We sell to analytical labs and university departments from a catalogue, and they keep asking for a bench-top XYZ liquid autosampler to feed their atomic absorption and plasma spectrometers overnight. It takes a sampling probe to any vessel, dips it and moves on. I expect 800 a year. It should sell for about 2,500 euros, so parts and labour must stay under 650.

It has to hold at least 80 sample tubes of 15 mL (17 mm across, 120 tall), six or more 50 mL tubes for standards (30 across, 115 tall) and a 250 mL rinse bottle 60 across. The probe is 3 mm across and weighs 50 g with its tubing. It should come down within 2 mm of a vessel's middle, and go from any vessel to any other in 6 seconds. Bench space is tight: 470 wide, 300 deep, and never taller than 600 in use. Aim for 3 kg, because people move it about. It runs on 12 V and at most 24 W through a 5.5 x 2.1 DC socket, and talks RS-232 through a nine-way D-sub. Dilute acid gets spilled on it, so the rack must come off for washing and go back only one way round. If the power fails, the probe mustn't drop. It must pass the 10 degree tilt test of IEC 61010-1. Labs will want other vessel patterns later, and those mustn't need new tooling.

We have an assembly room, a few CNC mills and lathes, a router and a printer. Our regular suppliers cover castings, circuit boards, rubber, mouldings, springs, sheet metal, cable looms, extrusions, plating, paint and bought motion parts.

**Design reasoning**

**What the vessels ask for**

The vessels set the machine. I put 90 of the 17 mm tubes in six rows 17.3 apart, on a triangular grid of 20 mm, and eight more in the gaps beside the standards. The grid leaves about 2.6 mm between holes of 17.4 and saves 13 mm of depth over six square rows. The rack then takes 98 tubes, eight 50 mL tubes and the bottle in 370 x 153 mm. The outermost places span 320 by 119 mm, so I make the travels 326 and 124, with at least 2.5 mm to spare beyond every place. In height, a probe at the bottom of a 120 mm tube must come right out. A lift of 145 leaves about 25 mm.

Full, the rack holds 98 x 15 + 8 x 50 + 250 = 2,120 mL, or some 30 N with the vessels. The probe weighs 0.5 N. So I move the probe and let the rack stand. A rack that slid in Y would also sweep 153 + 119 = 272 mm, and with a 65 mm column behind it the machine would be 337 deep. The limit is 300.

**One tower behind, one arm over**

A bridge over the rack would be stiffer, but it needs a second guide along the front edge, just where people load tubes and spill acid. I choose one tower behind a flat base, with a cantilever arm. The tower is held by a tongue, 40 x 6, that passes through a slot in the base's rear wall. A slot in the deck would let spills straight in.

For the lift, a vertical slide at the arm's end would move less, but it would hang its motor up to 160 mm ahead of the tower and always stand up above the arm. I raise the whole head on two rods and keep the lift motor low in the tower.

The price of this layout is balance. The tower stands behind the rear feet, and its back is at y 160. Pads right under those feet would touch the bench only as far back as y 79, and 2.6 N at the top would rock the machine back. So each rear foot runs back under the tower as a skid, 22 wide and 5 thick, with its pad at the end. The pads then touch as far back as y 155. The tower ends 10 mm above the bench and passes 2.5 over the skids. A notch in the foot straddles the end of a rib under the tub, so the skid can't swing; a second notch opposite makes left and right the same piece. I also keep the main board and cable shelf in the front half of the base and the lifted parts light.

**The three drives**

X carries about 1.3 kg, or 13 N, whose centre I estimate 30 mm behind the rear shaft. With the shafts 66 apart, the front one holds down 13 x 30 / 66 = 6 N and the rear one carries 19 N. Both are stainless tubes, 16 x 14. Over its 372 mm span the rear one sags 19 x 372³ / (48 x 193,000 x 1,331) = 0.08 mm. Solid bars would add 0.9 kg. Dry polymer bushes on 25 N at a friction of 0.2 need 5 N. The screw pulls 41 mm beside the rear shaft, which presses its two bushes sideways and about doubles that. The drive is rated at 20.

The rear shaft guides. The front one only stops the carriage turning, in a bush that floats 0.5 mm each way in a fork, so small errors of pitch can't jam it. The lift rods work in the same way.

The X screw is the motor's own shaft: no coupling and no thrust bearing to buy. A lead of 20 gives 0.1 mm per full step, and 150 mm/s at 7.5 turns a second. Y repeats this with a smaller motor and a 6 mm screw of lead 10, rated at 10 N and 80 mm/s; it pushes only the holder with its guide and the probe. The holder slides on two rails inside the arm.

Z uses a toothed belt on a 20-tooth pulley, 40 mm a turn. Head, arm and probe come to about 0.58 kg, so they pull with 5.7 N x 6.4 mm = 0.036 N m. A one-way friction brake of 0.06 N m holds that without current. It runs free upward, where the drive has 15 N for a load of 5.7. Going down, the motor makes up the missing 0.024 N m out of its 0.15.

All motors run open loop. A slotted optical switch at one end of each axis finds home, 1.5 mm before the rubber buffers. Encoders would eat into the 650 euros for accuracy that a 17 mm tube doesn't need. If the probe guide meets something, it slides up in its sprung sleeve. Its 3.3 mm bore takes the 3 mm probe.

**What 800 a year pays for**

Housing, tower covers and head cover are ABS mouldings with walls of 2.2 to 2.5 mm and drafted sides. They are large, visible and splashed, and 800 sets a year can carry the moulds. Probe holder, belt clamp and cable spine are small acetal mouldings. The hidden metalwork gets no tools. The tower frame is 1.5 mm aluminium sheet, laser cut and folded, and reamed together with its slot bracket so that their dowels set it upright. Carriage, guide blocks, head block and the rear feet with their skids are milled from 6061. The arm is a sawn aluminium extrusion, since its section is constant.

The rack is polypropylene, routed from sheet: a 5 mm floor and two 3 mm plates on turned posts. A new vessel pattern is then a new cutting file. Two pins on the deck, 8 and 5 across, let it seat one way only.

The tower's weight doesn't pass through the plastic tub. Aluminium feet pass through the tub's floor and carry the two blocks that hold the shafts.

**Wires and drips**

A 16-core flat cable follows the tower in a rolling loop of radius 15. It rolls on a stainless shelf that also roofs most of the main board, because the slot stays open. A 7-core flat cable runs up inside the left lift rod to the head. The sockets sit in a well under the base, out of the way of spills.

**Putting it together, and getting back in**

The X drive is built up, screwed to a flat chassis and dropped into the tub, and the feet are screwed on from below. The tower is built complete with its head, set on the carriage's dowels and screwed down. Shelf, cable clamps, end panels, lid and rack follow. For service, the head is raised, one screw comes out of the tower cover's top, and the cover slides up and off. Belt, idler and yoke are then open.

**Check against the brief**

- Vessels: met, with 98 tubes for the 80 asked, eight standards for six, and the bottle.
- Size: met. It is 420 wide, 256 deep from the arm's tip to the tube clip, and 515 tall with the head up, against 470, 300 and 600.
- Time: met. The longest change takes 320 / 150 + 2 x 145 / 120 = 4.6 s of the 6, which leaves 1.4 s for short ramps; Y moves during X.
- Within 2 mm: to be tested. The rods stand only 29 apart with the probe up to 181 ahead, so each 0.05 mm of play between them becomes 0.3 mm at the probe. The plays of rods, carriage and guide must first be added up at the limits of their fits, and the bushes tightened if the sum is too large.
- Power: met. The drivers take 1.7 A x 12 V = 20.4 W at most, and the logic 0.1 A, or 1.2 W: 21.6 W against 24.
- Sockets: met, 5.5 x 2.1 DC and a nine-way D-sub for RS-232, but the machine must be tipped, with its rack off, to plug them in.
- Probe stays up without power: met, 0.06 against 0.036 N m.
- Mass: missed. My tally is about 3.5 kg against 3. A lighter base would tip more easily, so I ask the buyer: may it weigh up to 3.8 kg? That leaves 0.3 kg for what the tally misses.
- Tilt: to be tested at the 10 degrees of IEC 61010-1. I estimate 27 degrees at worst, forward with the rack full and the head up. Without the skids it would be 11.6, backward with the rack off.
- Acid: to be tested. The rack and probe guide are polypropylene and the shafts stainless, but vapour can enter the slot, and acetal parts such as the probe holder stand acid less well. Unless acetal survives a soak in the labs' acids, these parts need a more resistant plastic.
- Rack washable, one way round, new patterns without tooling: met, by lift-off polypropylene, unequal pins and routed sheets.
- Cost: not costed. Parts and labour must still be priced against the 650 euros. Open-loop motors, screws that are motor shafts, and untooled sheet parts serve it.

The weak spot is a push at the top. With an empty rack and the head up, the machine's 34 N act about 115 mm ahead of the skids' pads, so I estimate that 34 x 115 / 515 = 7.6 N from the front lifts the front feet, or about 6.3 N with the rack off. From behind, about 6.9 N lifts the skids. That is still a light push, so before release a push test must show that the two skids suffice, and from behind the front feet. If not, the skids must reach further back or the front feet further forward.

design.py (build123d, millimetres) builds the pieces and their assembly, and ends with product, the parts list, where each made piece names the folder of its shop programs. Its other words: bodies: what moves as one, the first standing still; joins: how the copies of a body hold; joints: a tree, each at 0 in the pose drawn; holds_by: the pair that keeps a setting, or hand, or load; stops: copies that meet at the end of a range; couples: gears, screws, belts and cables; cables: drawn only; order: each copy with the way it comes from, and how far; show: about six seconds of the product at work; in_place: wound, tied or threaded where it sits; carries: the load of its use; yearly: how many are made in a year; spec: the ratings, loads, sizes and flows of such a product; drives: what moves each axis; tools: tool points with their payload; unit: two parts of one bought reducer or screw; tolerances: datums, sizes and fits that matter, by piece. Part 1 of 4:

FILE: design.py
"""XYZ liquid autosampler: a tower on a lead screw, a head lifted by a belt, and a probe holder on a second lead screw."""

from collections import namedtuple
from functools import cache
from math import acos, cos, degrees, radians, sin, tan

from build123d import *


X_TRAVEL, Y_TRAVEL, Z_TRAVEL = 326, 124, 145  # between the buffers; in X and Y these stand 2.5 or more past the outermost vessels
X_HOME, Y_HOME = -32.5, -20.5
TOWER_X, ROD_Y = -131, 115  # the tower's datum, midway between the lift rods
PROBE_Y = 37.5

# ---------------------------------------------------------------- base housing (origin: middle of the seam)
BASE_L, BASE_W, BASE_CORNER = 420, 172, 2
TUB_Z, SEAM_Z, DECK_Z = 18, 75, 92
TUB_H, LID_H = SEAM_Z - TUB_Z, DECK_Z - SEAM_Z
WALL, RIB, DRAFT, PIN_DRAFT = 2.5, 1.5, 1, 0.5
TUB_END_R, SEAM_CHAMFER, DECK_CHAMFER = 12, 0.7, 1.5
PANEL_W, PANEL_LOW, PANEL_HIGH, PANEL_R, PANEL_GAP = 132, -45, 10.5, 4, 0.35
PANEL_X = 209.5
SLOT_L, SLOT_H = 385, 16
STRIP_L, STRIP_H, STRIP_T, STRIP_PROUD = 388, 12, 2, 4
CORNER_X, CORNER_Y = 199.5, 75.5
CORNERS = [(i * CORNER_X, j * CORNER_Y) for i in (-1, 1) for j in (-1, 1)]
LID_POST_D, LID_SEAT, LID_SPIGOT_D, LID_SPIGOT_H = 10, -16.5, 7.5, 1.5  # the lid's posts reach down onto spigots on the tub's bosses
CAP_D, CAP_H, CAP_BORE, CAP_SQUEEZE = 10, 0.9, 8.4, 0.2
FOOT_D, FOOT_X, PAD_D, PAD_H, PAD_SUNK = 16, 178, 12, 3, 0.5
FRONT_FEET, REAR_FEET = -58, 74  # set back toward the tower, which overhangs them
FEET = [(i * FOOT_X, y) for i in (-1, 1) for y in (FRONT_FEET, REAR_FEET)]
FOOT_NECK, FOOT_WAY = 9, 10.5  # each foot's neck passes through a hole in the floor and carries the X stage
FOOT_SEAT_Z, FOOT_SEAT_D = 11, 7.5  # for the head of its screw, above the pad
SKID_L, SKID_W, SKID_T, SKID_CORNER = 76, 22, 5, 5  # each rear foot runs back under the tower to its pad, 2.5 below the tower
PADS = [(x, y + (SKID_L if y == REAR_FEET else 0)) for x, y in FEET]
SKIRT_H = 7.5
LID_BEAMS_Y, LID_BEAM_H = (71.5, 78.5), 14  # they carry the deck over the slot
BOSS_Z, BOARD_Z = 28, 25  # chassis and board lie at these heights
M3_BOSS, M4_BOSS = (7.5, 4), (9, 5)  # outside and insert hole
WELL_X, WELL_L, WELL_Y, WELL_W, WELL_TOP = 45, 121, -45, 62, 56  # socket well in the underside, for a 60 long plug, its cable's bend and fingers
TRAY_PINS = [((-175, 42), 8), ((158, 42), 5)]  # place and diameter; unequal, so that the tray seats one way only
TRAY_PIN_H, TRAY_PIN_POINT, TRAY_PIN_FLOAT, TRAY_PIN_FUNNEL = 3.2, 1.2, 2, 1

# ---------------------------------------------------------------- X stage (origin: on the lead screw's axis)
X_AXIS_Y, X_AXIS_Z = 26, 54
SHAFTS = FRONT_SHAFT, REAR_SHAFT = -25, 41
SHAFT_Z, SHAFT_SEAT, SHAFT_BORE, SHAFT_SUNK, SHAFT_LEAD, SEAT_PLAY = -2, 16, 14, 6, 0.6, 0.04
SHAFT_D = SHAFT_SEAT - SEAT_PLAY
Bush = namedtuple("Bush", "bore outside length flange")
X_BUSH, TAIL_BUSH, Z_BUSH, BUSH_FLANGE_T = Bush(16, 18, 12, 24), Bush(6, 8, 8, 12), Bush(10, 12, 8, 0), 1
BUSH_GRIP, BUSH_OVER = 0.04, 0.02  # pressing closes a bush's bore by its grip, and leaves it this much over size
DOWEL_D, DOWEL_TIGHT, DOWEL_SLIP = 3, 2.98, 3.03
SHEET_T, BEND_R, THIN_T = 1.5, 1.5, 1
MOTOR_BLOCK_X, END_BLOCK_X, BLOCK_T = -178, 186, 8
BLOCK_FRONT, BLOCK_TOE, BLOCK_BACK, BLOCK_TOP, BLOCK_FOOT = -37, -32, 52, 11, BOSS_Z + SHEET_T - X_AXIS_Z
LUG_W, LUG_H, LUG_LOW = 9, 8, BOSS_Z - X_AXIS_Z  # each block's outrigger ends in a lug on a front foot
SHAFT_SCREW_IN = 3.5
MOTOR_EAR, SILL_TOP, PILLAR_X, PILLAR_FRONT = 19, -15.5, -8, 30  # the carriage runs over the sill, past the motor, to the pillar
Screw = namedtuple("Screw", "d lead starts begin turns journal tail")  # begin: of the thread, from the motor's face
X_SCREW, Y_SCREW = Screw(10, 20, 6, 2.5, 18, 5.94, 9), Screw(6, 10, 5, 8.5, 19, 3.92, 6)
CARRIAGE_LEFT, CARRIAGE_RIGHT, CARRIAGE_LOW, CARRIAGE_TOP = -19.5, 20.5, -14, 11
BEAM_LEFT, BEAM_FRONT, HOUSING_FRONT, CARRIAGE_BACK = 3, -30.5, 22.5, 53
NUT_D, NUT_FLANGE_T, NUT_PITCH, NUT_TURN = 14, 4, 22, -30  # turned, the flange clears the front shaft's bush
TONGUE_W, TONGUE_T, TONGUE_SCREW_X, TONGUE_SCREW_Y, TONGUE_DOWEL_X, TONGUE_DOWEL_L, TONGUE_DOWEL_IN = 40, 6, 15, 27, 7, 10, 6
X_FLAG_AT, X_FLAG_L, X_FLAG_IN = (15, 17), 16, 7  # the home flag is a dowel under the carriage
CHASSIS_W, CHASSIS_Y, CHASSIS_RAIL, CHASSIS_WINDOWS = 84, 37, 8, [(-148, -10), (10, 168)]
CHASSIS_SCREWS = [(x, y) for x in (-163, 0, 178) for y in (15, 54)]
CHASSIS_PEGS, PEG_D = [(0, 35), (178, 35)], 4  # the first in a hole, the second in a slot
SWITCH_W, SWITCH_L, SWITCH_T, SWITCH_GAP, SWITCH_PITCH, SWITCH_HOLES_AT = 13.4, 16, 6, 6, 8, 12.5
FLAG_ENTRY = 3.5  # how far each flag is in its fork at the stop; the beam is cut at 2
X_SWITCH_X, X_SWITCH_Y = TOWER_X + X_HOME + X_FLAG_AT[0] - DOWEL_D / 2 + FLAG_ENTRY, X_AXIS_Y + X_FLAG_AT[1]
Motor = namedtuple("Motor", "side length pitch screw depth")
NEMA17, NEMA11, PILOT_D, PILOT_H, MOTOR_SHAFT_D = Motor(42, 25, 31, 3, 4.5), Motor(28, 28, 23, 2.5, 4), 22, 2, 5

# ---------------------------------------------------------------- floating bushes
# The rear shaft and the left lift rod guide. The front shaft and the right rod run in spools that float in forks, and take up any error of pitch.
Spool = namedtuple("Spool", "bore fork flange")
X_SPOOL, Z_SPOOL = Spool(SHAFT_SEAT + BUSH_OVER, 19, 21.5), Spool(Z_BUSH.bore + BUSH_OVER, 12, 13.5)
FLOAT, FLOAT_PLAY, FLOAT_END_PLAY, SPOOL_LEAD, FORK_LEAD = 0.5, 0.04, 0.2, 0.3, 0.6  # the float is each way

# ---------------------------------------------------------------- the flat cable's way
RIBBON_T, RIBBON_CLAMP_L, RIBBON_CLAMP_W, RIBBON_CLAMP_T, RIBBON_CLAMP_PITCH, RIBBON_WAY = 1, 34, 7, 2.3, 27, 21  # 16 cores are 20.3 wide
RIBBON_CLAMP_GAP = 0.8  # with its feet down, a clamp squeezes the cable's insulation to this
SHELF_LEFT, SHELF_RIGHT, SHELF_FRONT, SHELF_BACK, SHELF_T, SHELF_LIP, SHELF_SPACER = -190, WELL_X - 6, -82.5, -12.5, 1, 6, 18
SHELF_BOSS, SHELF_CLAMP_X, SHELF_SLOT_X, SHELF_SLOT_W = (-160, -54), -5, 7, 6
SHELF_NOTCH_X, SHELF_NOTCH_L, SHELF_NOTCH_W = -56, 36, 9.5  # over the plugs of the X motor and switch
BRIDGE_SPACERS, BRIDGE_SPACER, BRIDGE_HALF, BRIDGE_RIGHT, BRIDGE_BACK = [(15, -12), (15, 14)], 10, 11.5, 19.5, 18
BRIDGE_CLAMP_X, BRIDGE_LEFT, TONGUE_CLAMP_Y = -16, -22, 37
GUARD_Y, GUARD_CLAMP_Z, GUARD_TOP, GUARD_LEFT, RIBBON_BEND = -12, 115, 157, -17.5, 6  # in the tower a guard stands between it and the lift

# ---------------------------------------------------------------- tower (origin: between the lift rods, on the bench)
TOWER_W, TOWER_FRONT, TOWER_SEAM, TOWER_BACK, TOWER_LOW, TOWER_TOP = 63, -20, 3, 45, 10, 306
COVER_WALL, COVER_DRAFT, LAP_T, LAP_L, SEAM_GAP = 2.2, 0.6, 1, 3, 1
ROD_PITCH, ROD_LOW, ROD_TOP, SEAT_D, ROD_BORE = 29, 65, 332, 10, 7
ROD_D = SEAT_D - SEAT_PLAY - 0.02  # before its hard coat
RODS = (-ROD_PITCH / 2, ROD_PITCH / 2)
WIRE_NOTCH_W, WIRE_NOTCH_H, FINGER_W, FINGER_END = 6, 14, 6, 14  # the head's cable leaves the left rod and lies on the yoke's finger
LEAD_T, SPINE_W, SPINE_T, SPINE_TOP, SPINE_WINDOW, TIE_NECK, TIE_SLOT = 0.7, 9, 1.5, 155, 3.6, 6, 3  # the strip that backs its loop
SPINE_TIE_Z, ANCHOR_TIE_Z, ANCHOR_Z, ANCHOR_H, ANCHOR_TOP, ANCHOR_SCREWS_X, LONG_STANDOFF = 84, 118, 106, 8, 124, (6, 18), 25
FRAME_W, FRAME_FRONT, WEB_Y, FRAME_LOW, FRAME_TOP = 52, -17.5, 9.5, TOWER_LOW + 3.5, 303
INFILL_W = FRAME_W - 2 * SHEET_T - 0.2  # of what stands between the flanges
TAB_W, TAB_END, TAB_SCREW_Y = 16, 25, 19.5  # the frame's two tabs for the shell
Z_MOTOR_Z, BELT_SPAN, BELT_Y, BELT_W, BELT_T, PULLEY_D, PULLEY_TEETH = 46, 220, 1.5, 6, 0.63, 12.22, 20  # GT2
IDLER_Z, FLANGE_D, IDLER_W, Z_SHAFT_OUT = Z_MOTOR_Z + BELT_SPAN, 16, 9, 28
BRAKE_D, BRAKE_DEEP, BRAKE_EAR_T, BRAKE_PITCH, BRAKE_HUB = 22, 5, 1.5, 35, 9
GUIDE_H, GUIDE_FRONT, GUIDE_SCREW_Y, GUIDE_BRIDGE = 10, -15, -11, -12
YOKE_Z, YOKE_H, YOKE_W, YOKE_FRONT, YOKE_BACK, YOKE_BRIDGE = 62, 12, 45, -8.3, 7.3, -2
RING_CORD = 2
GUIDES_Z = [YOKE_Z + YOKE_H + Z_TRAVEL + RING_CORD + BUSH_FLANGE_T + FLOAT_END_PLAY + k * 70 for k in (0, 1)]
BELT_WAY_W, CLAMP_SCREW_X, Z_FLAG_X, Z_FLAG_LOW, Z_FLAG_H = 14.8, 1, -2, 6, 5
POST_FRONT, POST_T, POST_H, POST_GAP, EAR_H = -17, 8, 45, RIBBON_WAY, 10  # the slot bracket's uprights, and their ears for the guard
POST_SCREWS_Z, POST_DOWELS_Z, POST_DOWEL_L = (4.5, 34.5), (11, 41), 8  # the dowels set the tower upright
COVER_SCREW_Y, COVER_RIB_X, COVER_RIB, COVER_SLOT_W = -9, 2.6, 1.4, TONGUE_W + 6  # the cover lifts off upward, after one screw in its top
APRON_W, APRON_FRONT, APRON_SCREW_Y, APRON_PLAY = 57.4, -31.5, -26.5, 0.3  # the apron closes the tower under the tongue
APRON_SHOULDER = -25  # ahead of here its flange reaches into the slot, and is only as wide as the tongue
TONGUE_Z = X_AXIS_Z + CARRIAGE_TOP
Z_SWITCH_Z = YOKE_Z + Z_FLAG_LOW + Z_FLAG_H + Z_TRAVEL - FLAG_ENTRY
BUFFER_D, BUFFER_L = 10, 8
BUFFER_Z = YOKE_Z - BUFFER_D / 2
RIBBON_Z = 142  # where the flat cable passes the frame's flange

# ---------------------------------------------------------------- head and arm (origin: on the Y screw's axis, over the lift rods)
HEAD_W, HEAD_Z, HEAD_H, HEAD_R, HEAD_DRAFT = 64, 316, 54, 8, 0.75
COLLAR_W, COLLAR_L, COLLAR_H = 27, 15.5, 49
ARM_X, Y_AXIS_Z = 7, 343.5
ARM_W, ARM_SIDE, ARM_H, ARM_MID = 20, 40.8, 42, -4.5
ARM_IN_W, ARM_IN_H, ARM_IN_R = 16.6, 36.6, 0.5
ARM_ROOT, ARM_TIP, ARM_SLOT_H, ARM_SLOT_END, ARM_SLOT_R = -14, -202, 9.6, -189, 2.5
ARM_SCREWS_Y, CAP_SUNK, ARM_CAP_T = (-18.5, -27), 2, 8
Y_CAP = ARM_TIP + CAP_SUNK + ARM_CAP_T
PLUG_D, PLUG_Y, PLUG_Z, PLUG_SUNK = 15, 5.5, 38.5, 1
CLIP_W, CLIP_T, CLIP_SPAN, CLIP_RISE, CLIP_Z, CLIP_TAIL, CLIP_SLIT, CLIP_RECESS = 15, 0.8, 34, 9, 27, 5.5, 2.5, 0.9
BARB_H, BARB_L, BARB_RAMP = 0.8, 2.5, 2  # on the clip's ends
CLIP_R = (CLIP_SPAN**2 / 4 + CLIP_RISE**2) / (2 * CLIP_RISE)
CLIP_ARC = 2 * degrees(acos(1 - CLIP_RISE / CLIP_R) + CLIP_TAIL / CLIP_R)
FLOOR_Z = 1  # the head's floor plate, above the cover's rim
SEAT_LOW = HEAD_Z + FLOOR_Z + SHEET_T - Y_AXIS_Z  # the head block's underside
HEAD_BLOCK_W, HEAD_FOOT_TOP, HEAD_BLOCK_TOP, MOTOR_SEAT_W, HEAD_FRONT, Y_MOTOR_Y = 50, -8.5, 15.5, 30, -9, 7.5
SPIGOT_FRONT, LEDGE_FRONT, LEDGE_TOP = -31.5, -58, -16.5
ROD_BOSS_D, ROD_BOSS_H = 13, 3.2
FLOOR_SCREWS, HEAD_SCREWS = [(-3.5, -5), (-3.5, 3)], [(-21, 18.5), (-21, 33.5)]
Y_NUT_D, Y_NUT_PITCH, Y_NUT_TURN, Y_FLANGE_T = 9, 14, 45, 2
Rail = namedtuple("Rail", "x z d length")
RAILS = TOP_RAIL, LOW_RAIL = Rail(0, 9.5, 4, 170), Rail(-4.4, -19.3, 3, 146)  # the holder slides on the first, and its fork on the second
RAIL_IN, RAIL_END_PLAY, RAIL_UNDER, RAIL_BORE, FORK_GAP, Y_RING_CORD = 4.5, 0.5, 0.02, 4.03, 3.04, 1.5
SLIDER_FRONT, SLIDER_BACK, SLIDER_WALL, FORK_H, NECK_L = 3.5, 22.5, 2.2, 4.5, 8
SLIDER_Y, NECK_SLANT = -6, 20  # the slider runs ahead of the sleeve, so that the probe reaches the rear row
HOLDER_X, HOLDER_D, HOLDER_LOW, HOLDER_H, HOLDER_PLATE, HOLDER_SLIT = -16.5, 10.5, -15, 28, 11, 2
GUIDE_D, GUIDE_BORE, GUIDE_L, GUIDE_TIP_D, GUIDE_TAPER, GUIDE_SLIT, GUIDE_COLLAR_H = 8, 3.3, 133.5, 5.4, 10, 1, 2

# ---------------------------------------------------------------- tray B (origin: under the middle of the sample places)
TRAY_LEFT, TRAY_RIGHT, TRAY_FRONT, TRAY_BACK, TRAY_R, TRAY_CUT = -203, 167, -82, 71, 3, 26
PLATE_T, TRAY_FLOOR_T, TRAY_EDGE = 3, 5, 0.5
TUBE_D, STANDARD_D, BOTTLE_D, BOTTLE_AT = 17.4, 31, 61, (-170, 38.5)
TUBE_PITCH, ROW_PITCH, REAR_ROW, SHORT_ROW, STANDARD_ROW = 20, 17.3, 55.5, -47.3, -63.5
ROWS = [(-130, 15), (-120, 14), (-130, 15), (-140, 15), (-150, 16), (-140, 15)]  # first place and count, from the rear
TUBE_ROWS = [(x, REAR_ROW - k * ROW_PITCH, TUBE_PITCH, n) for k, (x, n) in enumerate(ROWS)] + [(-130, SHORT_ROW, 2 * TUBE_PITCH, 8)]
STANDARD_ROWS = [(-150, STANDARD_ROW, 2 * TUBE_PITCH, 8)]
DIMPLE_D = 7
POST_D, POST_L, POST_M, POST_HEAD_H = 9, 29.5, 5, 2.3
POSTS = [(-147, 66), (0, 66), (160.5, 64.5), (-188, 2), (-164, -44.5), (-10, -74.5), (160, -62.5)]
STUD_L, STUD_RELIEF, POST_TAP, FLOOR_M, FLOOR_SCREW_L, FLOOR_HEAD = 13, 1.3, 11.5, 4, 14, 7.5

# ---------------------------------------------------------------- boards
BOARD_T = 1.6
MAIN_L, MAIN_W, MAIN_AT = 140, 70, (WELL_X - 72, -46)
MAIN_HOLES = [(i * 60, j * 30) for i in (-1, 1) for j in (-1, 1)]
JACK_Y, JACK_Z, JACK_L, DSUB_Y, DSUB_Z, DSUB_PITCH = -21, 6.5, 13.8, 2, 6.25, 25
MAIN_RIBBON, X_MOTOR_PLUG, X_HOME_PLUG = (-53, 12), (-33, 28), (-19, 28)
LANE_Y, SHELF_Z = MAIN_AT[1] + MAIN_RIBBON[1], BOARD_Z + BOARD_T + SHELF_SPACER
JUNCTION_W, JUNCTION_L, JUNCTION_AT, STANDOFF_L = 25, 88, (13, 160), 8
JUNCTION_HOLES = [(0, -39.5), (0, 39.5)]
JUNCTION_RIBBON = (5, JUNCTION_AT[1] - RIBBON_Z)
Z_MOTOR_PLUG, Y_MOTOR_PLUG, Y_HOME_PLUG, Z_HOME_PLUG = (-7, 24), (-5, -8), (-5, -19), (3, -29)
Socket = namedtuple("Socket", "width height floor plug")  # of a header; its plug stands on the floor
PH, IDC = Socket(4.5, 6, 1.5, 7.5), Socket(9, 9, 2.4, 14.5)  # JST PH; DIN 41651, the plug with its strain relief

PITCH = {2.5: 0.45, 3: 0.5, 4: 0.7, 5: 0.8}
CLEAR = {2.5: 2.9, 3: 3.4, 4: 4.5, 5: 5.5}
CLINCH_HOLE, SUNK_HEAD, HEAD_SUNK = 4.2, 6.72, 0.1  # ISO 10642 M3: its head, and how far it lies below the face
RIGHT, LEFT, BACK, FRONT, UP, DOWN = (1, 0, 0), (-1, 0, 0), (0, 1, 0), (0, -1, 0), (0, 0, 1), (0, 0, -1)
LOW = (Align.CENTER, Align.CENTER, Align.MIN)
CUT = Mode.SUBTRACT

LEAD_IN = 0.4

# kind: "drill", "tap", "ream", "seat" (bored, with a flat floor), "pocket" (milled) or "lead" (a lead-in only); sunk: a countersink's diameter
Hole = namedtuple("Hole", "kind at way d depth through sunk", defaults=[0, False, 0])


# ================================================================ features that many pieces share
def slope(angle):
    return tan(radians(angle))


def facing(at, way, across=None):
    """A place at a point, with its z axis along a direction."""
    return Location(Plane(at, x_dir=across or (BACK if abs(way[0]) > 0.9 else RIGHT), z_dir=way))


def block(x0, x1, y0, y1, z0, z1, mode=Mode.ADD):
    with Locations(((x0 + x1) / 2, (y0 + y1) / 2, (z0 + z1) / 2)):
        Box(abs(x1 - x0), abs(y1 - y0), abs(z1 - z0), mode=mode)


def pegs(points, way, d, length, draft=0, mode=Mode.ADD):
    """Round bosses or holes from each point along a direction; a positive draft widens them."""
    with Locations(*[facing(p, way) for p in points]):
        if draft:
            Cone(d / 2, d / 2 + length * slope(draft), length, align=LOW, mode=mode)
        else:
            Cylinder(d / 2, length, align=LOW, mode=mode)


def turned(outline, mode=Mode.ADD):
    """A body of revolution about z, from its (radius, z) outline."""
    with BuildSketch(Plane.XZ) as section:
        Polygon(*outline, align=None)
    revolve(section.sketch, Axis.Z, mode=mode)


def pad(plane, width, height, corner, length, draft=0, mode=Mode.ADD):
    """A rounded rectangle, extruded from a plane; a positive draft narrows it."""
    with BuildSketch() as outline:
        RectangleRounded(width, height, corner) if corner else Rectangle(width, height)
    prism = extrude(outline.sketch, abs(length), taper=draft, mode=Mode.PRIVATE)
    add(plane.location * Rot(0 if length > 0 else 180, 0, 0) * prism, mode=mode)


def insert_bosses(points, way, boss, length, depth=None):
    """Bosses from their mouths to a wall: a straight seat for the insert, then a drafted core."""
    outside, hole = boss
    seat = min(hole + 1.5, length)
    pegs(points, way, outside, length + 0.5, PIN_DRAFT)
    pegs(points, way, hole, seat, mode=CUT)
    pegs([Vector(p) + Vector(way) * seat for p in points], way, hole, (depth or length) - seat, -PIN_DRAFT, CUT)


def pilot(hole):
    """The drill that goes first, and how deep its full diameter goes."""
    if hole.kind == "tap":
        return round(hole.d - PITCH[hole.d], 2), hole.depth + (3 + hole.through) * PITCH[hole.d]
    if hole.kind == "ream":
        return round(hole.d - (0.2 if hole.d <= 13 else 0.5), 1), hole.depth + 1.5
    return hole.d, hole.depth + 0.3 * hole.through


def drill(holes):
    """Cuts a table of holes. Fits get a lead-in, and blind drilled holes end in the drill's point."""
    for hole in holes:
        if hole.kind != "lead":
            pegs([hole.at], hole.way, hole.d, hole.depth, mode=CUT)
        if hole.kind in ("ream", "seat", "lead"):
            pegs([hole.at], hole.way, hole.d + 2 * LEAD_IN, LEAD_IN, -45, CUT)
        if hole.sunk:
            pegs([Vector(hole.at) - Vector(hole.way) * 0.2], hole.way, hole.sunk + 0.4, (hole.sunk - hole.d) / 2 + 0.3, -45, CUT)
        if hole.through or hole.kind in ("seat", "pocket", "lead"):
            continue
        d, depth = pilot(hole)
        pegs([hole.at], hole.way, d, depth, mode=CUT)
        with Locations(facing(Vector(hole.at) + Vector(hole.way) * depth, hole.way)):
            Cone(d / 2, 0, d / 2 * slope(31), align=LOW, mode=CUT)


def square(pitch):
    return [(i * pitch / 2, j * pitch / 2) for i in (-1, 1) for j in (-1, 1)]


def places(rows):
    return [(x + k * pitch, y) for x, y, pitch, count in rows for k in range(count)]


def channel(plane, width, height, length):
    """A bent channel with its back on the plane's x axis and its flanges along y."""
    with BuildSketch(plane) as section:
        for inset, mode in ((0, Mode.ADD), (SHEET_T, CUT)):
            with Locations((0, height)):
                RectangleRounded(width - 2 * inset, 2 * (height - inset), BEND_R + SHEET_T - inset, mode=mode)
        with Locations((0, 2 * height)):
            Rectangle(2 * width, 2 * height, mode=CUT)
    extrude(section.sketch, length)


# ================================================================ base housing
@cache
def tub_body(inset=0):
    """The tub's outside, or with an inset the room in it."""
    with BuildPart() as body:
        pad(Plane.XY, BASE_L - 2 * inset, BASE_W - 2 * inset, 0, inset - TUB_H, DRAFT)
        fillet(body.edges().group_by(Axis.Z)[0].filter_by(Axis.Y), TUB_END_R - inset)
        sides = [e for e in body.edges() if abs(e.center().Y) > 1 and e.center().Z < -1]
        fillet(sides, max(BASE_CORNER - inset, 1))
    return body.part


@cache
def socket_well(grow=0):
    """The room for the plugs under the floor, or grown, its hood. The end toward the board is open and leans."""
    with BuildPart() as well:
        height = WELL_TOP + grow - TUB_Z
        pad(Plane((WELL_X + WELL_L / 2 - 10, WELL_Y, -TUB_H)), WELL_L + 20 + 2 * grow, WELL_W + 2 * grow, 3 + grow, height, DRAFT)
        split(bisect_by=Plane((WELL_X, 0, -TUB_H), z_dir=(1, 0, -slope(3))), keep=Keep.TOP)
    return well.part


def panel_openings(mode=CUT):
    """The openings in both ends, which tub and lid share."""
    with BuildSketch(Plane.YZ) as opening:
        half = PANEL_W / 2
        Polygon((-half, 0), (PANEL_LOW * slope(DRAFT) * -0.6 - half, PANEL_LOW), (half + PANEL_LOW * slope(DRAFT) * 0.6, PANEL_LOW),
                (half, 0), (half - PANEL_HIGH * slope(DRAFT), PANEL_HIGH), (PANEL_HIGH * slope(DRAFT) - half, PANEL_HIGH), align=None)
        fillet([v for v in opening.vertices() if abs(v.Y) > 1], PANEL_R)
    for side in (-1, 1):
        extrude(Pos(side * (BASE_L / 2 - WALL - 1)) * opening.sketch, WALL + 6, dir=(side, 0, 0), mode=mode)


def tongue_slot(mode=CUT):
    """The slot in the rear wall, along which the tower travels."""
    with BuildSketch(Plane.XZ.offset(WALL + 1 - BASE_W / 2)) as slot:
        with Locations((0, 1)):
            Trapezoid(SLOT_L, SLOT_H + 1, 90 - DRAFT, rotation=180, align=(Align.CENTER, Align.MIN))
    extrude(slot.sketch, -WALL - 6, mode=mode)


def make_tub():
    floor, boss_top, board = WALL - TUB_H, BOSS_Z - SEAM_Z, BOARD_Z - SEAM_Z
    with BuildPart() as tub:
        add(tub_body())
        chamfer(tub.edges().group_by(Axis.Z)[-1], SEAM_CHAMFER)
        add(tub_body(WALL), mode=CUT)
        panel_openings()
        tongue_slot()
        # ribs between the feet; the front one stops at the well
        for y, end in ((REAR_FEET, FOOT_X - FOOT_D / 2 - 0.5), (FRONT_FEET, WELL_X - 3)):
            start = FOOT_D / 2 + 0.5 - FOOT_X
            pad(Plane(((start + end) / 2, y, -TUB_H)), end - start, RIB + 0.2, 0, -SKIRT_H, DRAFT)
        # socket well
        add(socket_well(WALL))
        add(socket_well(), mode=CUT)
        # corner bosses, tied to the long walls
        for x, y in CORNERS:
            pad(Plane((x, y / CORNER_Y * (CORNER_Y + 5.6), floor - 0.5)), RIB + 0.3, 6, 0, 22, PIN_DRAFT)
        shoulder = LID_SEAT - LID_SPIGOT_H
        insert_bosses([(x, y, shoulder) for x, y in CORNERS], DOWN, M4_BOSS, shoulder - floor, shoulder - floor - 1)
        pegs([(x, y, shoulder) for x, y in CORNERS], UP, LID_SPIGOT_D, LID_SPIGOT_H, -5)
        pegs([(x, y, shoulder) for x, y in CORNERS], UP, M4_BOSS[1], LID_SPIGOT_H, mode=CUT)
        # bosses for chassis and board
        insert_bosses([(x, y, boss_top) for x, y in CHASSIS_SCREWS], DOWN, M4_BOSS, boss_top - floor)
        insert_bosses([(MAIN_AT[0] + x, MAIN_AT[1] + y, board) for x, y in MAIN_HOLES], DOWN, M3_BOSS, board - floor, board - floor + 0.8)
        insert_bosses([(*SHELF_BOSS, SHELF_Z - SEAM_Z)], DOWN, M3_BOSS, SHELF_Z - SEAM_Z - floor)
        # pegs that locate the chassis
        pegs([(x, y, boss_top + SHEET_T) for x, y in CHASSIS_PEGS], DOWN, PEG_D, boss_top + SHEET_T - floor + 0.5, PIN_DRAFT)
        pegs([(x, y, boss_top + SHEET_T) for x, y in CHASSIS_PEGS], UP, PEG_D, 1.2, -40)
        pegs([(x, y, floor) for x, y in FEET], DOWN, FOOT_WAY, WALL, mode=CUT)
    return tub.part


@cache
def lid_body(inset=0):
    with BuildPart() as body:
        pad(Plane.XY, BASE_L - 2 * inset, BASE_W - 2 * inset, max(BASE_CORNER - inset, 1), LID_H - inset, DRAFT)
        if not inset:
            chamfer(body.edges().group_by(Axis.Z)[-1], DECK_CHAMFER)
    return body.part


def tray_pin_cores(mode=CUT):
    """They hollow the pins from below."""
    for at, d in TRAY_PINS:
        pegs([(*at, LID_H - WALL)], UP, d / 2, TRAY_PIN_H + 0.3, -DRAFT, mode)


def make_lid():
    roof, rib_h, skirt = LID_H - WALL, 6, 1.2
    with BuildPart() as lid:
        add(lid_body())
        chamfer(lid.edges().group_by(Axis.Z)[0], SEAM_CHAMFER)
        add(lid_body(WALL), mode=CUT)
        panel_openings()
        # ribs under the deck
        for x in range(-150, 151, 60):
            pad(Plane((x, 0, roof + 0.2)), RIB, BASE_W - WALL, 0, -rib_h, DRAFT)
        pad(Plane((0, 0, roof + 0.2)), 2 * CORNER_X, RIB, 0, -rib_h, DRAFT)
        for y in LID_BEAMS_Y:
            pad(Plane((0, y, roof + 0.2)), 2 * CORNER_X, RIB, 0, -LID_BEAM_H - 0.2, PIN_DRAFT)
        # screw wells, and the posts under them, whose rims locate the lid on the tub's spigots
        pegs([(x, y, 0) for x, y in CORNERS], UP, CAP_BORE + 3.8, roof + 0.5, PIN_DRAFT)
        pegs([(x, y, LID_SEAT - skirt) for x, y in CORNERS], UP, LID_POST_D, skirt - LID_SEAT, PIN_DRAFT)
        pegs([(x, y, LID_SEAT - skirt) for x, y in CORNERS], UP, LID_SPIGOT_D + 0.3, skirt, mode=CUT)
        pegs([(x, y, LID_H) for x, y in CORNERS], DOWN, CAP_BORE, 3, mode=CUT)
        pegs([(x, y, LID_H - 3) for x, y in CORNERS], DOWN, CAP_BORE, roof - 3, -PIN_DRAFT, CUT)
        pegs([(x, y, WALL) for x, y in CORNERS], DOWN, CLEAR[4] + 0.1, WALL - LID_SEAT, PIN_DRAFT, CUT)
        # pointed pins that locate the tray
        stem = TRAY_PIN_H - TRAY_PIN_POINT
        for (x, y), d in TRAY_PINS:
            pegs([(x, y, LID_H + stem)], DOWN, d, stem, DRAFT)
            pegs([(x, y, LID_H + stem)], UP, d, TRAY_PIN_POINT, -45)
        tray_pin_cores()
    return lid.part


def make_end_panel():
    """Its outer face is x = 0. Two ears slide down between the tub's wall and corner bosses."""
    low, high, play = PANEL_LOW + 6, -2.5, 0.15
    wall = lambda z: BASE_L / 2 - WALL + z * slope(DRAFT) - play - PANEL_X
    boss, post = (CORNER_X + d / 2 + room - PANEL_X for d, room in ((M4_BOSS[0], 0.35), (LID_POST_D, 0.5)))
    width, middle = PANEL_W - 2 * PANEL_GAP - 0.8, (PANEL_LOW + PANEL_HIGH) / 2
    with BuildPart() as panel:
        pad(Plane((-WALL, 0, middle), x_dir=BACK, z_dir=RIGHT), width, PANEL_HIGH - PANEL_LOW - 2 * PANEL_GAP, PANEL_R - PANEL_GAP, WALL, 2)
        with BuildSketch(Plane.XZ) as ear:
            Polygon((boss, low), (wall(low), low), (wall(high), high), (post, high), align=None)
        for side in (-1, 1):
            extrude(Pos(0, side * (width / 2 - 2.5)) * ear.sketch, CORNER_Y + 2 - width / 2 + 2.5, dir=(0, side, 0))
            block(-WALL - 1, -WALL, side * (width / 2 - 2.5), side * width / 2, low, high)
    return panel.part


def make_slot_strip():
    with BuildPart() as strip:
        pad(Plane.XY, STRIP_L, STRIP_H, 1, STRIP_T)
    return strip.part


def make_screw_cap():
    with BuildPart() as cap:
        with BuildSketch(Plane.XZ):
            with BuildLine():
                Polyline((0, CAP_H), (0, -0.6), (CAP_BORE / 2 - 1.1, -0.6), (CAP_BORE / 2 - 1, -2.8), (CAP_BORE / 2 - 0.3, -2.8),
                         (CAP_BORE / 2 + CAP_SQUEEZE, -2.3), (CAP_BORE / 2 + CAP_SQUEEZE, 0), (CAP_D / 2, 0), (CAP_D / 2, 0.5))
                TangentArc((0, CAP_H), (CAP_D / 2, 0.5), tangent=(1, 0))
            make_face()
        revolve(axis=Axis.Z)
    return cap.part


FOOT_H, NECK_H, FOOT_SEAT = TUB_Z - PAD_H + PAD_SUNK, BOSS_Z - TUB_Z, TUB_Z - FOOT_SEAT_Z


def make_foot():
    """The tub lies on its shoulder, z = 0, and the X stage is screwed to its neck."""
    r, neck = FOOT_D / 2, FOOT_NECK / 2
    with BuildPart() as foot:
        turned([(0, NECK_H), (neck - 0.3, NECK_H), (neck, NECK_H - 0.3), (neck, 0), (r - 0.3, 0), (r, -0.3), (r, 1 - FOOT_H), (r - 1, -FOOT_H), (0, -FOOT_H)])
        for d, depth in ((PAD_D + 0.5, PAD_SUNK), (FOOT_SEAT_D, FOOT_H - FOOT_SEAT), (CLEAR[4], FOOT_H + NECK_H)):
            pegs([(0, 0, -FOOT_H)], UP, d, depth, mode=CUT)
    return foot.part


def make_skid_foot():
    """A rear foot, whose lower end runs back to its pad. One of its two notches straddles the end of the tub's rib, so that it can't turn."""
    r, neck = FOOT_D / 2, FOOT_NECK / 2
    with BuildPart() as foot:
        pad(Plane((0, SKID_L / 2, -FOOT_H)), SKID_W, SKID_L + FOOT_D, SKID_CORNER, FOOT_H)
        block(-SKID_W, SKID_W, r, SKID_L + FOOT_D, SKID_T - FOOT_H, 1, CUT)
        for side in (-1, 1):
            pad(Plane((side * (r + 0.2), 0, -SKIRT_H / 2), x_dir=BACK, z_dir=(side, 0, 0)), RIB + 0.5, SKIRT_H + 2, 0.9, SKID_W, mode=CUT)
        turned([(0, NECK_H), (neck - 0.3, NECK_H), (neck, NECK_H - 0.3), (neck, -1), (0, -1)])
        pegs([(0, SKID_L, -FOOT_H)], UP, PAD_D + 0.5, PAD_SUNK, mode=CUT)
        for d, depth in ((FOOT_SEAT_D, FOOT_H - FOOT_SEAT), (CLEAR[4], FOOT_H + NECK_H)):
            pegs([(0, 0, -FOOT_H)], UP, d, depth, mode=CUT)
    return foot.part


def make_socket_plate():  # closes the well round the two sockets; origin on the board, in the middle of its edge
    low, high = (z - BOARD_Z - BOARD_T for z in (TUB_Z + WALL + 0.6, WELL_TOP + 2))
    with BuildPart() as plate:
        with BuildSketch():
            with Locations((WELL_Y - MAIN_AT[1], (low + high) / 2)):
                RectangleRounded(WELL_W + 4, high - low, 1.5)
            with Locations((DSUB_Y, DSUB_Z)):  # DE-9 cut-out, IEC 60807-3
                RectangleRounded(19, 11, 2, mode=CUT)
                with GridLocations(DSUB_PITCH, 0, 2, 1):
                    Circle(1.6, mode=CUT)
            with Locations((JACK_Y, JACK_Z)):
                Circle(4, mode=CUT)
        extrude(amount=SHEET_T)
    return plate.part


# ================================================================ X stage
CHASSIS_L = 2 * (END_BLOCK_X + BLOCK_T)
SHAFT_FACES = (BLOCK_T, PILLAR_X)  # of the motor block, where the front and the rear shaft go in
SHAFT_STARTS = [MOTOR_BLOCK_X + face - SHAFT_SUNK for face in SHAFT_FACES]
BLOCK_SCREWS = ([(MOTOR_BLOCK_X + face - BLOCK_T / 2, X_AXIS_Y + y) for face, y in zip(SHAFT_FACES, SHAFTS)]
                + [(END_BLOCK_X + BLOCK_T / 2, X_AXIS_Y + y) for y in SHAFTS])
SHAFT_SCREWS = ([(MOTOR_BLOCK_X + face - SHAFT_SCREW_IN, X_AXIS_Y + y) for face, y in zip(SHAFT_FACES, SHAFTS)]
                + BLOCK_SCREWS[2:])  # locked on the shafts, the blocks make a frame that stands on the four feet
X_SWITCH_SCREWS = [(X_SWITCH_X - SWITCH_HOLES_AT, X_SWITCH_Y + k * SWITCH_PITCH / 2) for k in (-1, 1)]


def make_chassis():
    """Places the X stage in the tub and ties the two together."""
    with BuildPart() as chassis:
        with BuildSketch():
            with Locations((0, CHASSIS_Y)):
                RectangleRounded(CHASSIS_L, CHASSIS_W, 2)
            for left, right in CHASSIS_WINDOWS:
                with Locations(((left + right) / 2, CHASSIS_Y)):
                    RectangleRounded(right - left, CHASSIS_W - 2 * CHASSIS_RAIL, 8, mode=CUT)
            with Locations(*CHASSIS_SCREWS):
                SlotCenterToCenter(1.5, CLEAR[4] + 0.3, mode=CUT)
            with Locations(CHASSIS_PEGS[0]):
                Circle(PEG_D / 2 + 0.15, mode=CUT)
            with Locations(CHASSIS_PEGS[1]):
                SlotCenterToCenter(1.5, PEG_D + 0.3, mode=CUT)
            with Locations(*BLOCK_SCREWS):
                Circle(CLEAR[4] / 2, mode=CUT)
            with Locations(*[(x, y) for x, y in FEET if y == REAR_FEET]):
                Circle(CLEAR[4] / 2 + 0.25, mode=CUT)
            with Locations(*X_SWITCH_SCREWS):
                Circle(CLINCH_HOLE / 2, mode=CUT)
        extrude(amount=SHEET_T)
    return chassis.part


TOE_Y, HEEL_Y = FRONT_FEET - X_AXIS_Y, REAR_FEET - X_AXIS_Y
MOTOR_FEET_X, END_FEET_X = -FOOT_X - MOTOR_BLOCK_X, FOOT_X - END_BLOCK_X  # where the feet stand, from each block's origin
MOTOR_LUG, END_LUG = MOTOR_FEET_X - LUG_W / 2, END_FEET_X - LUG_W / 2
OUTRIGGER = [(BLOCK_FRONT, BLOCK_TOP), (BLOCK_FRONT, SILL_TOP), (TOE_Y + LUG_W / 2, LUG_LOW + LUG_H), (TOE_Y - LUG_W / 2, LUG_LOW + LUG_H),
             (TOE_Y - LUG_W / 2, LUG_LOW), (TOE_Y + LUG_W / 2, LUG_LOW), (BLOCK_TOE, BLOCK_FOOT)]


def foot_taps(x):
    """The front foot bears on the outrigger's lug, and the rear one on the chassis under the block."""
    return [Hole("tap", (x, TOE_Y, LUG_LOW), UP, 4, LUG_H, True), Hole("tap", (x, HEEL_Y, BLOCK_FOOT), UP, 4, SILL_TOP - BLOCK_FOOT, True)]


def shaft_tap(x, y):
    return Hole("tap", (x, y, BLOCK_TOP), DOWN, 4, BLOCK_TOP - SHAFT_Z - SHAFT_SEAT / 2 + 1, True)


MOTOR_BLOCK_HOLES = [
    Hole("seat", (BLOCK_T, 0, 0), LEFT, PILOT_D, BLOCK_T + 0.5, True), Hole("lead", (0, 0, 0), RIGHT, PILOT_D),  # NEMA 17 pilot
    *[Hole("seat", (face, y, SHAFT_Z), LEFT, SHAFT_SEAT, SHAFT_SUNK) for face, y in zip(SHAFT_FACES, SHAFTS)],
    *[shaft_tap(face - SHAFT_SCREW_IN, y) for face, y in zip(SHAFT_FACES, SHAFTS)],
    *[Hole("tap", (face - BLOCK_T / 2, y, BLOCK_FOOT), UP, 4, 9) for face, y in zip(SHAFT_FACES, SHAFTS)],
    *[Hole("drill", (BLOCK_T, y, z), LEFT, CLEAR[3], BLOCK_T, True) for y, z in square(NEMA17.pitch)],
    *foot_taps(MOTOR_FEET_X)]
END_BLOCK_HOLES = [
    *[Hole("ream", (0, y, SHAFT_Z), RIGHT, SHAFT_SEAT, BLOCK_T, True) for y in SHAFTS],
    *[shaft_tap(BLOCK_T / 2, y) for y in SHAFTS],
    *[Hole("tap", (BLOCK_T / 2, y, BLOCK_FOOT), UP, 4, 9) for y in SHAFTS],
    Hole("ream", (0, 0, 0), RIGHT, TAIL_BUSH.outside, BLOCK_T, True),
    *foot_taps(END_FEET_X)]


def make_motor_block():
    """Its motor face is x = 0. The rear shaft's seat is in a pillar beside the motor."""
    with BuildPart() as motor_block:
        with BuildSketch(Plane.YZ) as outline:
            Polygon(*OUTRIGGER, (BLOCK_BACK, BLOCK_FOOT), (BLOCK_BACK, SILL_TOP), (MOTOR_EAR, SILL_TOP), (MOTOR_EAR, MOTOR_EAR),
                    (-MOTOR_EAR, MOTOR_EAR), (-MOTOR_EAR, BLOCK_TOP), align=None)
            fillet([v for v in outline.vertices() if v.Y >= SILL_TOP and v.X < BLOCK_BACK], 3.5)
        extrude(amount=BLOCK_T)
        block(MOTOR_LUG, 0, TOE_Y - LUG_W / 2, TOE_Y + LUG_W / 2, LUG_LOW, LUG_LOW + LUG_H)
        block(PILLAR_X, 0, PILLAR_FRONT, BLOCK_BACK, BLOCK_FOOT, SILL_TOP)
        block(PILLAR_X - BLOCK_T, PILLAR_X, PILLAR_FRONT, BLOCK_BACK, BLOCK_FOOT, BLOCK_TOP)
        drill(MOTOR_BLOCK_HOLES)
    return motor_block.part

def make_end_block():
    """Its inner face is x = 0; an arch takes out the weight under the screw, and two lugs reach in to the feet."""
    left, right, arch = FRONT_SHAFT + 11, REAR_SHAFT - 11, -8
    with BuildPart() as end_block:
        with BuildSketch(Plane.YZ) as outline:
            Polygon(*OUTRIGGER, (left, BLOCK_FOOT), (left, arch), (right, arch), (right, BLOCK_FOOT), (BLOCK_BACK, BLOCK_FOOT), (BLOCK_BACK, BLOCK_TOP), align=None)
            fillet([v for v in outline.vertices() if v.Y >= SILL_TOP], 3.5)
        extrude(amount=BLOCK_T)
        block(END_LUG, 0, TOE_Y - LUG_W / 2, TOE_Y + LUG_W / 2, LUG_LOW, LUG_LOW + LUG_H)
        block(END_LUG, 0, BLOCK_BACK - LUG_W, BLOCK_BACK, BLOCK_FOOT, SILL_TOP)
        drill(END_BLOCK_HOLES)
    return end_block.part


def tube_outline(d, bore, length):
    r, lead = d / 2, SHAFT_LEAD
    return [(bore / 2, 0), (r - lead / 2, 0), (r, lead), (r, length - lead), (r - lead / 2, length), (bore / 2, length)]


FRONT_SHAFT_L, REAR_SHAFT_L = (CHASSIS_L / 2 - start for start in SHAFT_STARTS)


def make_front_shaft():
    with BuildPart() as shaft:
        turned(tube_outline(SHAFT_D, SHAFT_BORE, FRONT_SHAFT_L))
    return shaft.part


def make_rear_shaft():
    with BuildPart() as shaft:
        turned(tube_outline(SHAFT_D, SHAFT_BORE, REAR_SHAFT_L))
    return shaft.part


def spool(size, width):
    """A floating bush for a fork of this width; z = 0 is the inner face of the flange that lies against it."""
    bore, body, flange, low, high = size.bore / 2, (size.fork - FLOAT_PLAY) / 2, size.flange / 2, -BUSH_FLANGE_T, width + FLOAT_END_PLAY
    end = high + BUSH_FLANGE_T
    with BuildPart() as part:
        turned([(bore + SPOOL_LEAD, low), (flange, low), (flange, 0), (body, 0), (body, high), (flange, high), (flange, end),
                (bore + SPOOL_LEAD, end), (bore, end - SPOOL_LEAD), (bore, low + SPOOL_LEAD)])
    return part.part


BEAM_W = CARRIAGE_RIGHT - BEAM_LEFT


def make_x_float_bush():
    return spool(X_SPOOL, BEAM_W)


def x_fork():
    """The opening for the front shaft's floating bush, in y and z."""
    half, end = X_SPOOL.fork / 2, FRONT_SHAFT + FLOAT
    jaw = [(end, half), (BEAM_FRONT + FORK_LEAD, half), (BEAM_FRONT - 1, half + FORK_LEAD + 1)]
    with BuildSketch() as fork:
        with Locations((0, SHAFT_Z)):
            Polygon(*jaw, *[(y, -z) for y, z in jaw[::-1]], align=None)
        with Locations((end, SHAFT_Z)):
            Circle(half)
    return fork.sketch


NUT_SCREWS = [(k * NUT_PITCH / 2 * cos(radians(NUT_TURN)), k * NUT_PITCH / 2 * sin(radians(NUT_TURN))) for k in (-1, 1)]
CARRIAGE_HOLES = [
    Hole("ream", (CARRIAGE_RIGHT, REAR_SHAFT, SHAFT_Z), LEFT, X_BUSH.outside, CARRIAGE_RIGHT - CARRIAGE_LEFT, True),
    Hole("ream", (CARRIAGE_RIGHT, 0, 0), LEFT, NUT_D, BEAM_W, True),
    Hole("lead", (CARRIAGE_LEFT, REAR_SHAFT, SHAFT_Z), RIGHT, X_BUSH.outside), Hole("lead", (BEAM_LEFT, 0, 0), RIGHT, NUT_D),
    *[Hole("tap", (BEAM_LEFT, y, z), RIGHT, 3, 7) for y, z in NUT_SCREWS],
    *[Hole("tap", (k * TONGUE_SCREW_X, TONGUE_SCREW_Y, CARRIAGE_TOP), DOWN, 4, 8) for k in (-1, 1)],
    *[Hole("ream", (k * TONGUE_DOWEL_X, TONGUE_SCREW_Y, CARRIAGE_TOP), DOWN, DOWEL_TIGHT, TONGUE_DOWEL_IN) for k in (-1, 1)],
    *[Hole("tap", (x, y, CARRIAGE_TOP), DOWN, 3, 7) for x, y in BRIDGE_SPACERS],
    Hole("ream", (*X_FLAG_AT, CARRIAGE_LOW), UP, DOWEL_TIGHT, X_FLAG_IN)]


def make_x_carriage():
    """A housing on the rear shaft, and a beam to the nut that ends in a fork round the front shaft."""
    with BuildPart() as carriage:
        with BuildSketch(Plane.XY.offset(CARRIAGE_LOW)) as outline:
            Polygon((BEAM_LEFT, BEAM_FRONT), (CARRIAGE_RIGHT, BEAM_FRONT), (CARRIAGE_RIGHT, CARRIAGE_BACK), (CARRIAGE_LEFT, CARRIAGE_BACK),
                    (CARRIAGE_LEFT, HOUSING_FRONT), (BEAM_LEFT, HOUSING_FRONT), align=None)
            fillet([v for v in outline.vertices() if (v.X, v.Y) == (BEAM_LEFT, HOUSING_FRONT)], 3)
            fillet([v for v in outline.vertices() if v.X in (CARRIAGE_LEFT, CARRIAGE_RIGHT) and v.Y > 0], 1)
        extrude(amount=CARRIAGE_TOP - CARRIAGE_LOW)
        extrude(Plane.YZ * x_fork(), CARRIAGE_RIGHT, both=True, mode=CUT)
        drill(CARRIAGE_HOLES)
    return carriage.part


TONGUE_FRONT, TONGUE_HOLES_Y, TONGUE_CLAMP_AT = (X_AXIS_Y + y - ROD_Y for y in (HOUSING_FRONT, TONGUE_SCREW_Y, TONGUE_CLAMP_Y))
POST_Y = POST_FRONT + POST_T / 2
APRON_SCREWS = [(k * TONGUE_SCREW_X, APRON_SCREW_Y) for k in (-1, 1)]


def frame_dowel_holes(tongue):
    """Reamed through flange and upright together, while the two are screwed up square; the tongue's underside lies at this height."""
    return [Hole("ream", (k * FRAME_W / 2, POST_Y, tongue + z), (-k, 0, 0), DOWEL_TIGHT, (FRAME_W - POST_GAP) / 2, True) for k in (-1, 1) for z in POST_DOWELS_Z]


BRACKET_HOLES = [
    *[Hole("drill", (k * TONGUE_SCREW_X, TONGUE_HOLES_Y, 0), UP, CLEAR[4], TONGUE_T, True) for k in (-1, 1)],
    *[Hole("ream", (k * TONGUE_DOWEL_X, TONGUE_HOLES_Y, 0), UP, DOWEL_SLIP, TONGUE_T, True) for k in (-1, 1)],
    *[Hole("tap", (k * RIBBON_CLAMP_PITCH / 2, TONGUE_CLAMP_AT, 0), UP, 3, TONGUE_T, True) for k in (-1, 1)],
    *[Hole("tap", (k * INFILL_W / 2, POST_Y, z), (-k, 0, 0), 4, 8) for k in (-1, 1) for z in POST_SCREWS_Z],
    *[Hole("drill", (x, y, 0), UP, CLEAR[3], TONGUE_T, True) for x, y in APRON_SCREWS],
    *[Hole("tap", (k * RIBBON_CLAMP_PITCH / 2, GUARD_Y, GUARD_CLAMP_Z - TONGUE_Z), BACK, 3, POST_FRONT + POST_T - GUARD_Y, True) for k in (-1, 1)]]


def make_slot_bracket():
    """The tongue that passes the slot, and two uprights for the tower's frame. Its underside is z = 0."""
    with BuildPart() as bracket:
        with BuildSketch() as outline:
            half = [(TONGUE_W / 2, TONGUE_FRONT), (TONGUE_W / 2, POST_FRONT), (INFILL_W / 2, POST_FRONT), (INFILL_W / 2, POST_FRONT + POST_T),
                    (POST_GAP / 2, POST_FRONT + POST_T), (POST_GAP / 2, POST_Y)]
            Polygon(*half, *[(-x, y) for x, y in half[::-1]], align=None)
            fillet([v for v in outline.vertices() if abs(v.X) == TONGUE_W / 2 or v.Y == POST_Y], 3)
        extrude(amount=TONGUE_T)
        for side in (-1, 1):
            block(side * POST_GAP / 2, side * INFILL_W / 2, POST_FRONT, POST_FRONT + POST_T, TONGUE_T, POST_H)
            block(side * POST_GAP / 2, side * INFILL_W / 2, GUARD_Y, POST_FRONT + POST_T, POST_H, POST_H + EAR_H)
        drill(BRACKET_HOLES + frame_dowel_holes(0))
    return bracket.part


# ================================================================ the flat cable's way
SHELF_SCREWS = [(MAIN_AT[0] + x, MAIN_AT[1] + y) for x, y in MAIN_HOLES] + [SHELF_BOSS]


def shelf_cutouts():
    with BuildSketch() as cutouts:
        with Locations(*SHELF_SCREWS[:-1]):
            Circle(CLEAR[3] / 2 + 0.2)
        with Locations(SHELF_BOSS):
            SlotCenterToCenter(1.5, CLEAR[3] + 0.6)
        with Locations((SHELF_CLAMP_X, LANE_Y)), GridLocations(0, RIBBON_CLAMP_PITCH, 1, 2):
            Circle(CLINCH_HOLE / 2)
        with Locations((SHELF_SLOT_X, SHELF_BACK)):  # the cable is slid in from the edge, with its plug on
            SlotCenterToCenter(2 * (SHELF_BACK - LANE_Y) + RIBBON_WAY, SHELF_SLOT_W, rotation=90)
        with Locations((SHELF_NOTCH_X, SHELF_BACK)):
            RectangleRounded(SHELF_NOTCH_L, 2 * SHELF_NOTCH_W, 2)
        with Locations((SHELF_LEFT, SHELF_BACK)):  # left of the board it ends behind the lane
            RectangleRounded(2 * (MAIN_AT[0] - MAIN_L / 2 - SHELF_LEFT), 2 * (SHELF_BACK - LANE_Y) - RIBBON_WAY - 6, 2)
    return cutouts.sketch


def make_cable_shelf():
    """The flat cable's loop rolls on it, and it keeps the cable and drips off the main board. Its underside is z = 0."""
    width = SHELF_BACK - SHELF_FRONT
    with BuildPart() as shelf:
        with BuildSketch(Plane.YZ.offset(SHELF_LEFT)):
            for inset, mode in ((0, Mode.ADD), (SHELF_T, CUT)):
                with Locations((SHELF_FRONT + inset, inset)):
                    RectangleRounded(2 * width, 2 * SHELF_LIP, 2 * SHELF_T - inset, align=Align.MIN, mode=mode)
            with Locations((SHELF_FRONT, 0)):
                Rectangle(width, SHELF_LIP, align=Align.MIN, mode=Mode.INTERSECT)
        extrude(amount=SHELF_RIGHT - SHELF_LEFT)
        extrude(shelf_cutouts(), SHELF_T, mode=CUT)
    return shelf.part


def make_cable_bridge():
    """Reaches from the carriage into the loop's lane. The cable is clamped on it, folded, and laid along it to the tongue."""
    lane, half = LANE_Y - X_AXIS_Y, RIBBON_CLAMP_PITCH / 2 + 5.5
    with BuildPart() as bridge:
        with BuildSketch() as outline:
            Polygon((BRIDGE_LEFT, lane - half), (BRIDGE_HALF, lane - half), (BRIDGE_HALF, lane + half), (BRIDGE_RIGHT, BRIDGE_SPACERS[0][1] - 5), (BRIDGE_RIGHT, BRIDGE_BACK),
                    (-BRIDGE_HALF, BRIDGE_BACK), (-BRIDGE_HALF, lane + half), (BRIDGE_LEFT, lane + half), align=None)
            fillet(outline.vertices(), 2)
            with Locations(*BRIDGE_SPACERS):
                Circle(CLEAR[3] / 2, mode=CUT)
            with Locations((BRIDGE_CLAMP_X, lane)), GridLocations(0, RIBBON_CLAMP_PITCH, 1, 2):
                Circle(CLINCH_HOLE / 2, mode=CUT)
        extrude(amount=SHEET_T)
    return bridge.part


def make_cable_guard():
    """Backs the flat cable from the tongue to above its fold, and keeps it from the lift. In the tower's x and z; its face to the lift is z = 0."""
    tail, shoulder, right = POST_GAP / 2 - 0.3, TONGUE_Z + POST_H + 0.5, INFILL_W / 2 - 0.4
    with BuildPart() as guard:
        with BuildSketch() as outline:
            Polygon((-tail, TONGUE_Z + TONGUE_T + 0.5), (tail, TONGUE_Z + TONGUE_T + 0.5), (tail, shoulder), (right, shoulder), (right, GUARD_TOP),
                    (GUARD_LEFT, GUARD_TOP), (GUARD_LEFT, shoulder), (-tail, shoulder), align=None)
            fillet([v for v in outline.vertices() if abs(v.X) > tail or v.Y < shoulder], 2)
            with Locations((0, GUARD_CLAMP_Z)), GridLocations(RIBBON_CLAMP_PITCH, 0, 2, 1):
                Circle(CLEAR[3] / 2, mode=CUT)
        extrude(amount=THIN_T)
    return guard.part


# ================================================================ tower
Z_SWITCH_SCREWS = [(Z_FLAG_X + k * SWITCH_PITCH / 2, Z_SWITCH_Z + SWITCH_HOLES_AT) for k in (-1, 1)]
JUNCTION_SCREWS = [(JUNCTION_AT[0] + x, JUNCTION_AT[1] - y) for x, y in JUNCTION_HOLES]
BRAKE_SCREWS, ANCHOR_SCREWS = [(k * BRAKE_PITCH / 2, Z_MOTOR_Z) for k in (-1, 1)], [(x, ANCHOR_Z) for x in ANCHOR_SCREWS_X]
FINGER_Z = YOKE_Z + YOKE_H - FINGER_W / 2
TAB_IN = COVER_WALL + (TAB_END - TOWER_SEAM - SEAM_GAP / 2 + LAP_L) * slope(COVER_DRAFT)
TABS = [(TOWER_LOW + TAB_IN, 1), (TOWER_TOP - TAB_IN, -1)]  # each tab's outer face, and the way to the tower's middle


def web_cutouts():  # in x and z
    with BuildSketch() as cutouts:
        with Locations((0, Z_MOTOR_Z)):  # NEMA 17 face
            Circle(PILOT_D / 2 + 0.1)
            with Locations(*square(NEMA17.pitch)):
                Circle(CLEAR[3] / 2)
        for x, width in ((RODS[0], FINGER_W + 2), (Z_FLAG_X, 4)):  # for the yoke's finger with the head's cable, and for the flag
            with Locations((x, FINGER_Z + 0.5 + Z_TRAVEL / 2)):
                RectangleRounded(width, Z_TRAVEL + FINGER_W + 4, 1.5)
        with Locations(*[(k * (TAB_W + 2) / 2, z) for z, _ in TABS for k in (-1, 1)]):  # reliefs beside the tabs
            SlotCenterToCenter(7.5, 2, rotation=90)
        with Locations((0, IDLER_Z)):  # the axle is pulled up with 20 N and locked: 10 N in each strand of the belt
            SlotCenterToCenter(4, CLEAR[5], rotation=90)
        with Locations(*Z_SWITCH_SCREWS, *JUNCTION_SCREWS, *BRAKE_SCREWS, *ANCHOR_SCREWS):
            Circle(CLINCH_HOLE / 2)
    return cutouts.sketch


def flange_cutouts():  # in y and z
    with BuildSketch() as cutouts:
        with Locations(*[(POST_Y, TONGUE_Z + z) for z in POST_SCREWS_Z]):
            Circle(CLEAR[4] / 2)
        with Locations((0, BUFFER_Z), *[(GUIDE_SCREW_Y, z + GUIDE_H / 2) for z in GUIDES_Z]):
            Circle(CLEAR[3] / 2)
        for low, high in ((RIBBON_Z - 13, GUIDES_Z[0] - 4), (GUIDES_Z[0] + GUIDE_H + 4, GUIDES_Z[1] - 4)):  # reliefs; the flat cable passes the lower one
            with Locations((FRAME_FRONT, (low + high) / 2)):
                RectangleRounded(14, high - low, 2)
        with Locations((FRAME_FRONT, Z_MOTOR_Z)):  # lets a spanner in to the brake's screws
            RectangleRounded(8, 24, 2)
    return cutouts.sketch


FRAME_HOLES = frame_dowel_holes(TONGUE_Z)


def make_tower_frame():
    with BuildPart() as frame:
        channel(Plane((0, WEB_Y + SHEET_T, FRAME_LOW), x_dir=LEFT, z_dir=UP), FRAME_W, WEB_Y + SHEET_T - FRAME_FRONT, FRAME_TOP - FRAME_LOW)
        extrude(Plane.XZ.offset(-WEB_Y) * web_cutouts(), -SHEET_T, mode=CUT)
        extrude(Plane.YZ * flange_cutouts(), FRAME_W, both=True, mode=CUT)
        # the web's ends are folded back into tabs
        (low, _), (high, _) = TABS
        for z, way in TABS:
            block(-TAB_W / 2, TAB_W / 2, WEB_Y, WEB_Y + SHEET_T, z, z + way * (BEND_R + SHEET_T), CUT)
        with BuildSketch(Plane.YZ) as tabs:
            with Locations((TAB_END, (low + high) / 2)):
                for inset, mode in ((0, Mode.ADD), (SHEET_T, CUT)):
                    RectangleRounded(2 * (TAB_END - WEB_Y - inset), high - low - 2 * inset, BEND_R + SHEET_T - inset, mode=mode)
                Rectangle(2 * TAB_END, high - low - 2 * (BEND_R + SHEET_T), mode=CUT)
                Rectangle(TAB_END, 2 * high, align=(Align.MIN, Align.CENTER), mode=CUT)
        extrude(tabs.sketch, TAB_W / 2, both=True)
        for z, way in TABS:
            pegs([(0, TAB_SCREW_Y, z)], (0, 0, way), CLINCH_HOLE, SHEET_T, mode=CUT)
        drill(FRAME_HOLES)
    return frame.part


GUIDE_HOLES = [Hole("seat", (RODS[0], 0, GUIDE_H), DOWN, Z_BUSH.outside, Z_BUSH.length),
               Hole("drill", (RODS[0], 0, GUIDE_H), DOWN, SEAT_D + 0.5, GUIDE_H, True), Hole("lead", (RODS[0], 0, 0), UP, SEAT_D + 0.5),
               Hole("tap", (0, COVER_SCREW_Y, GUIDE_H), DOWN, 3, GUIDE_H, True),
               *[Hole("tap", (k * INFILL_W / 2, GUIDE_SCREW_Y, GUIDE_H / 2), (-k, 0, 0), 3, 6.5) for k in (-1, 1)]]
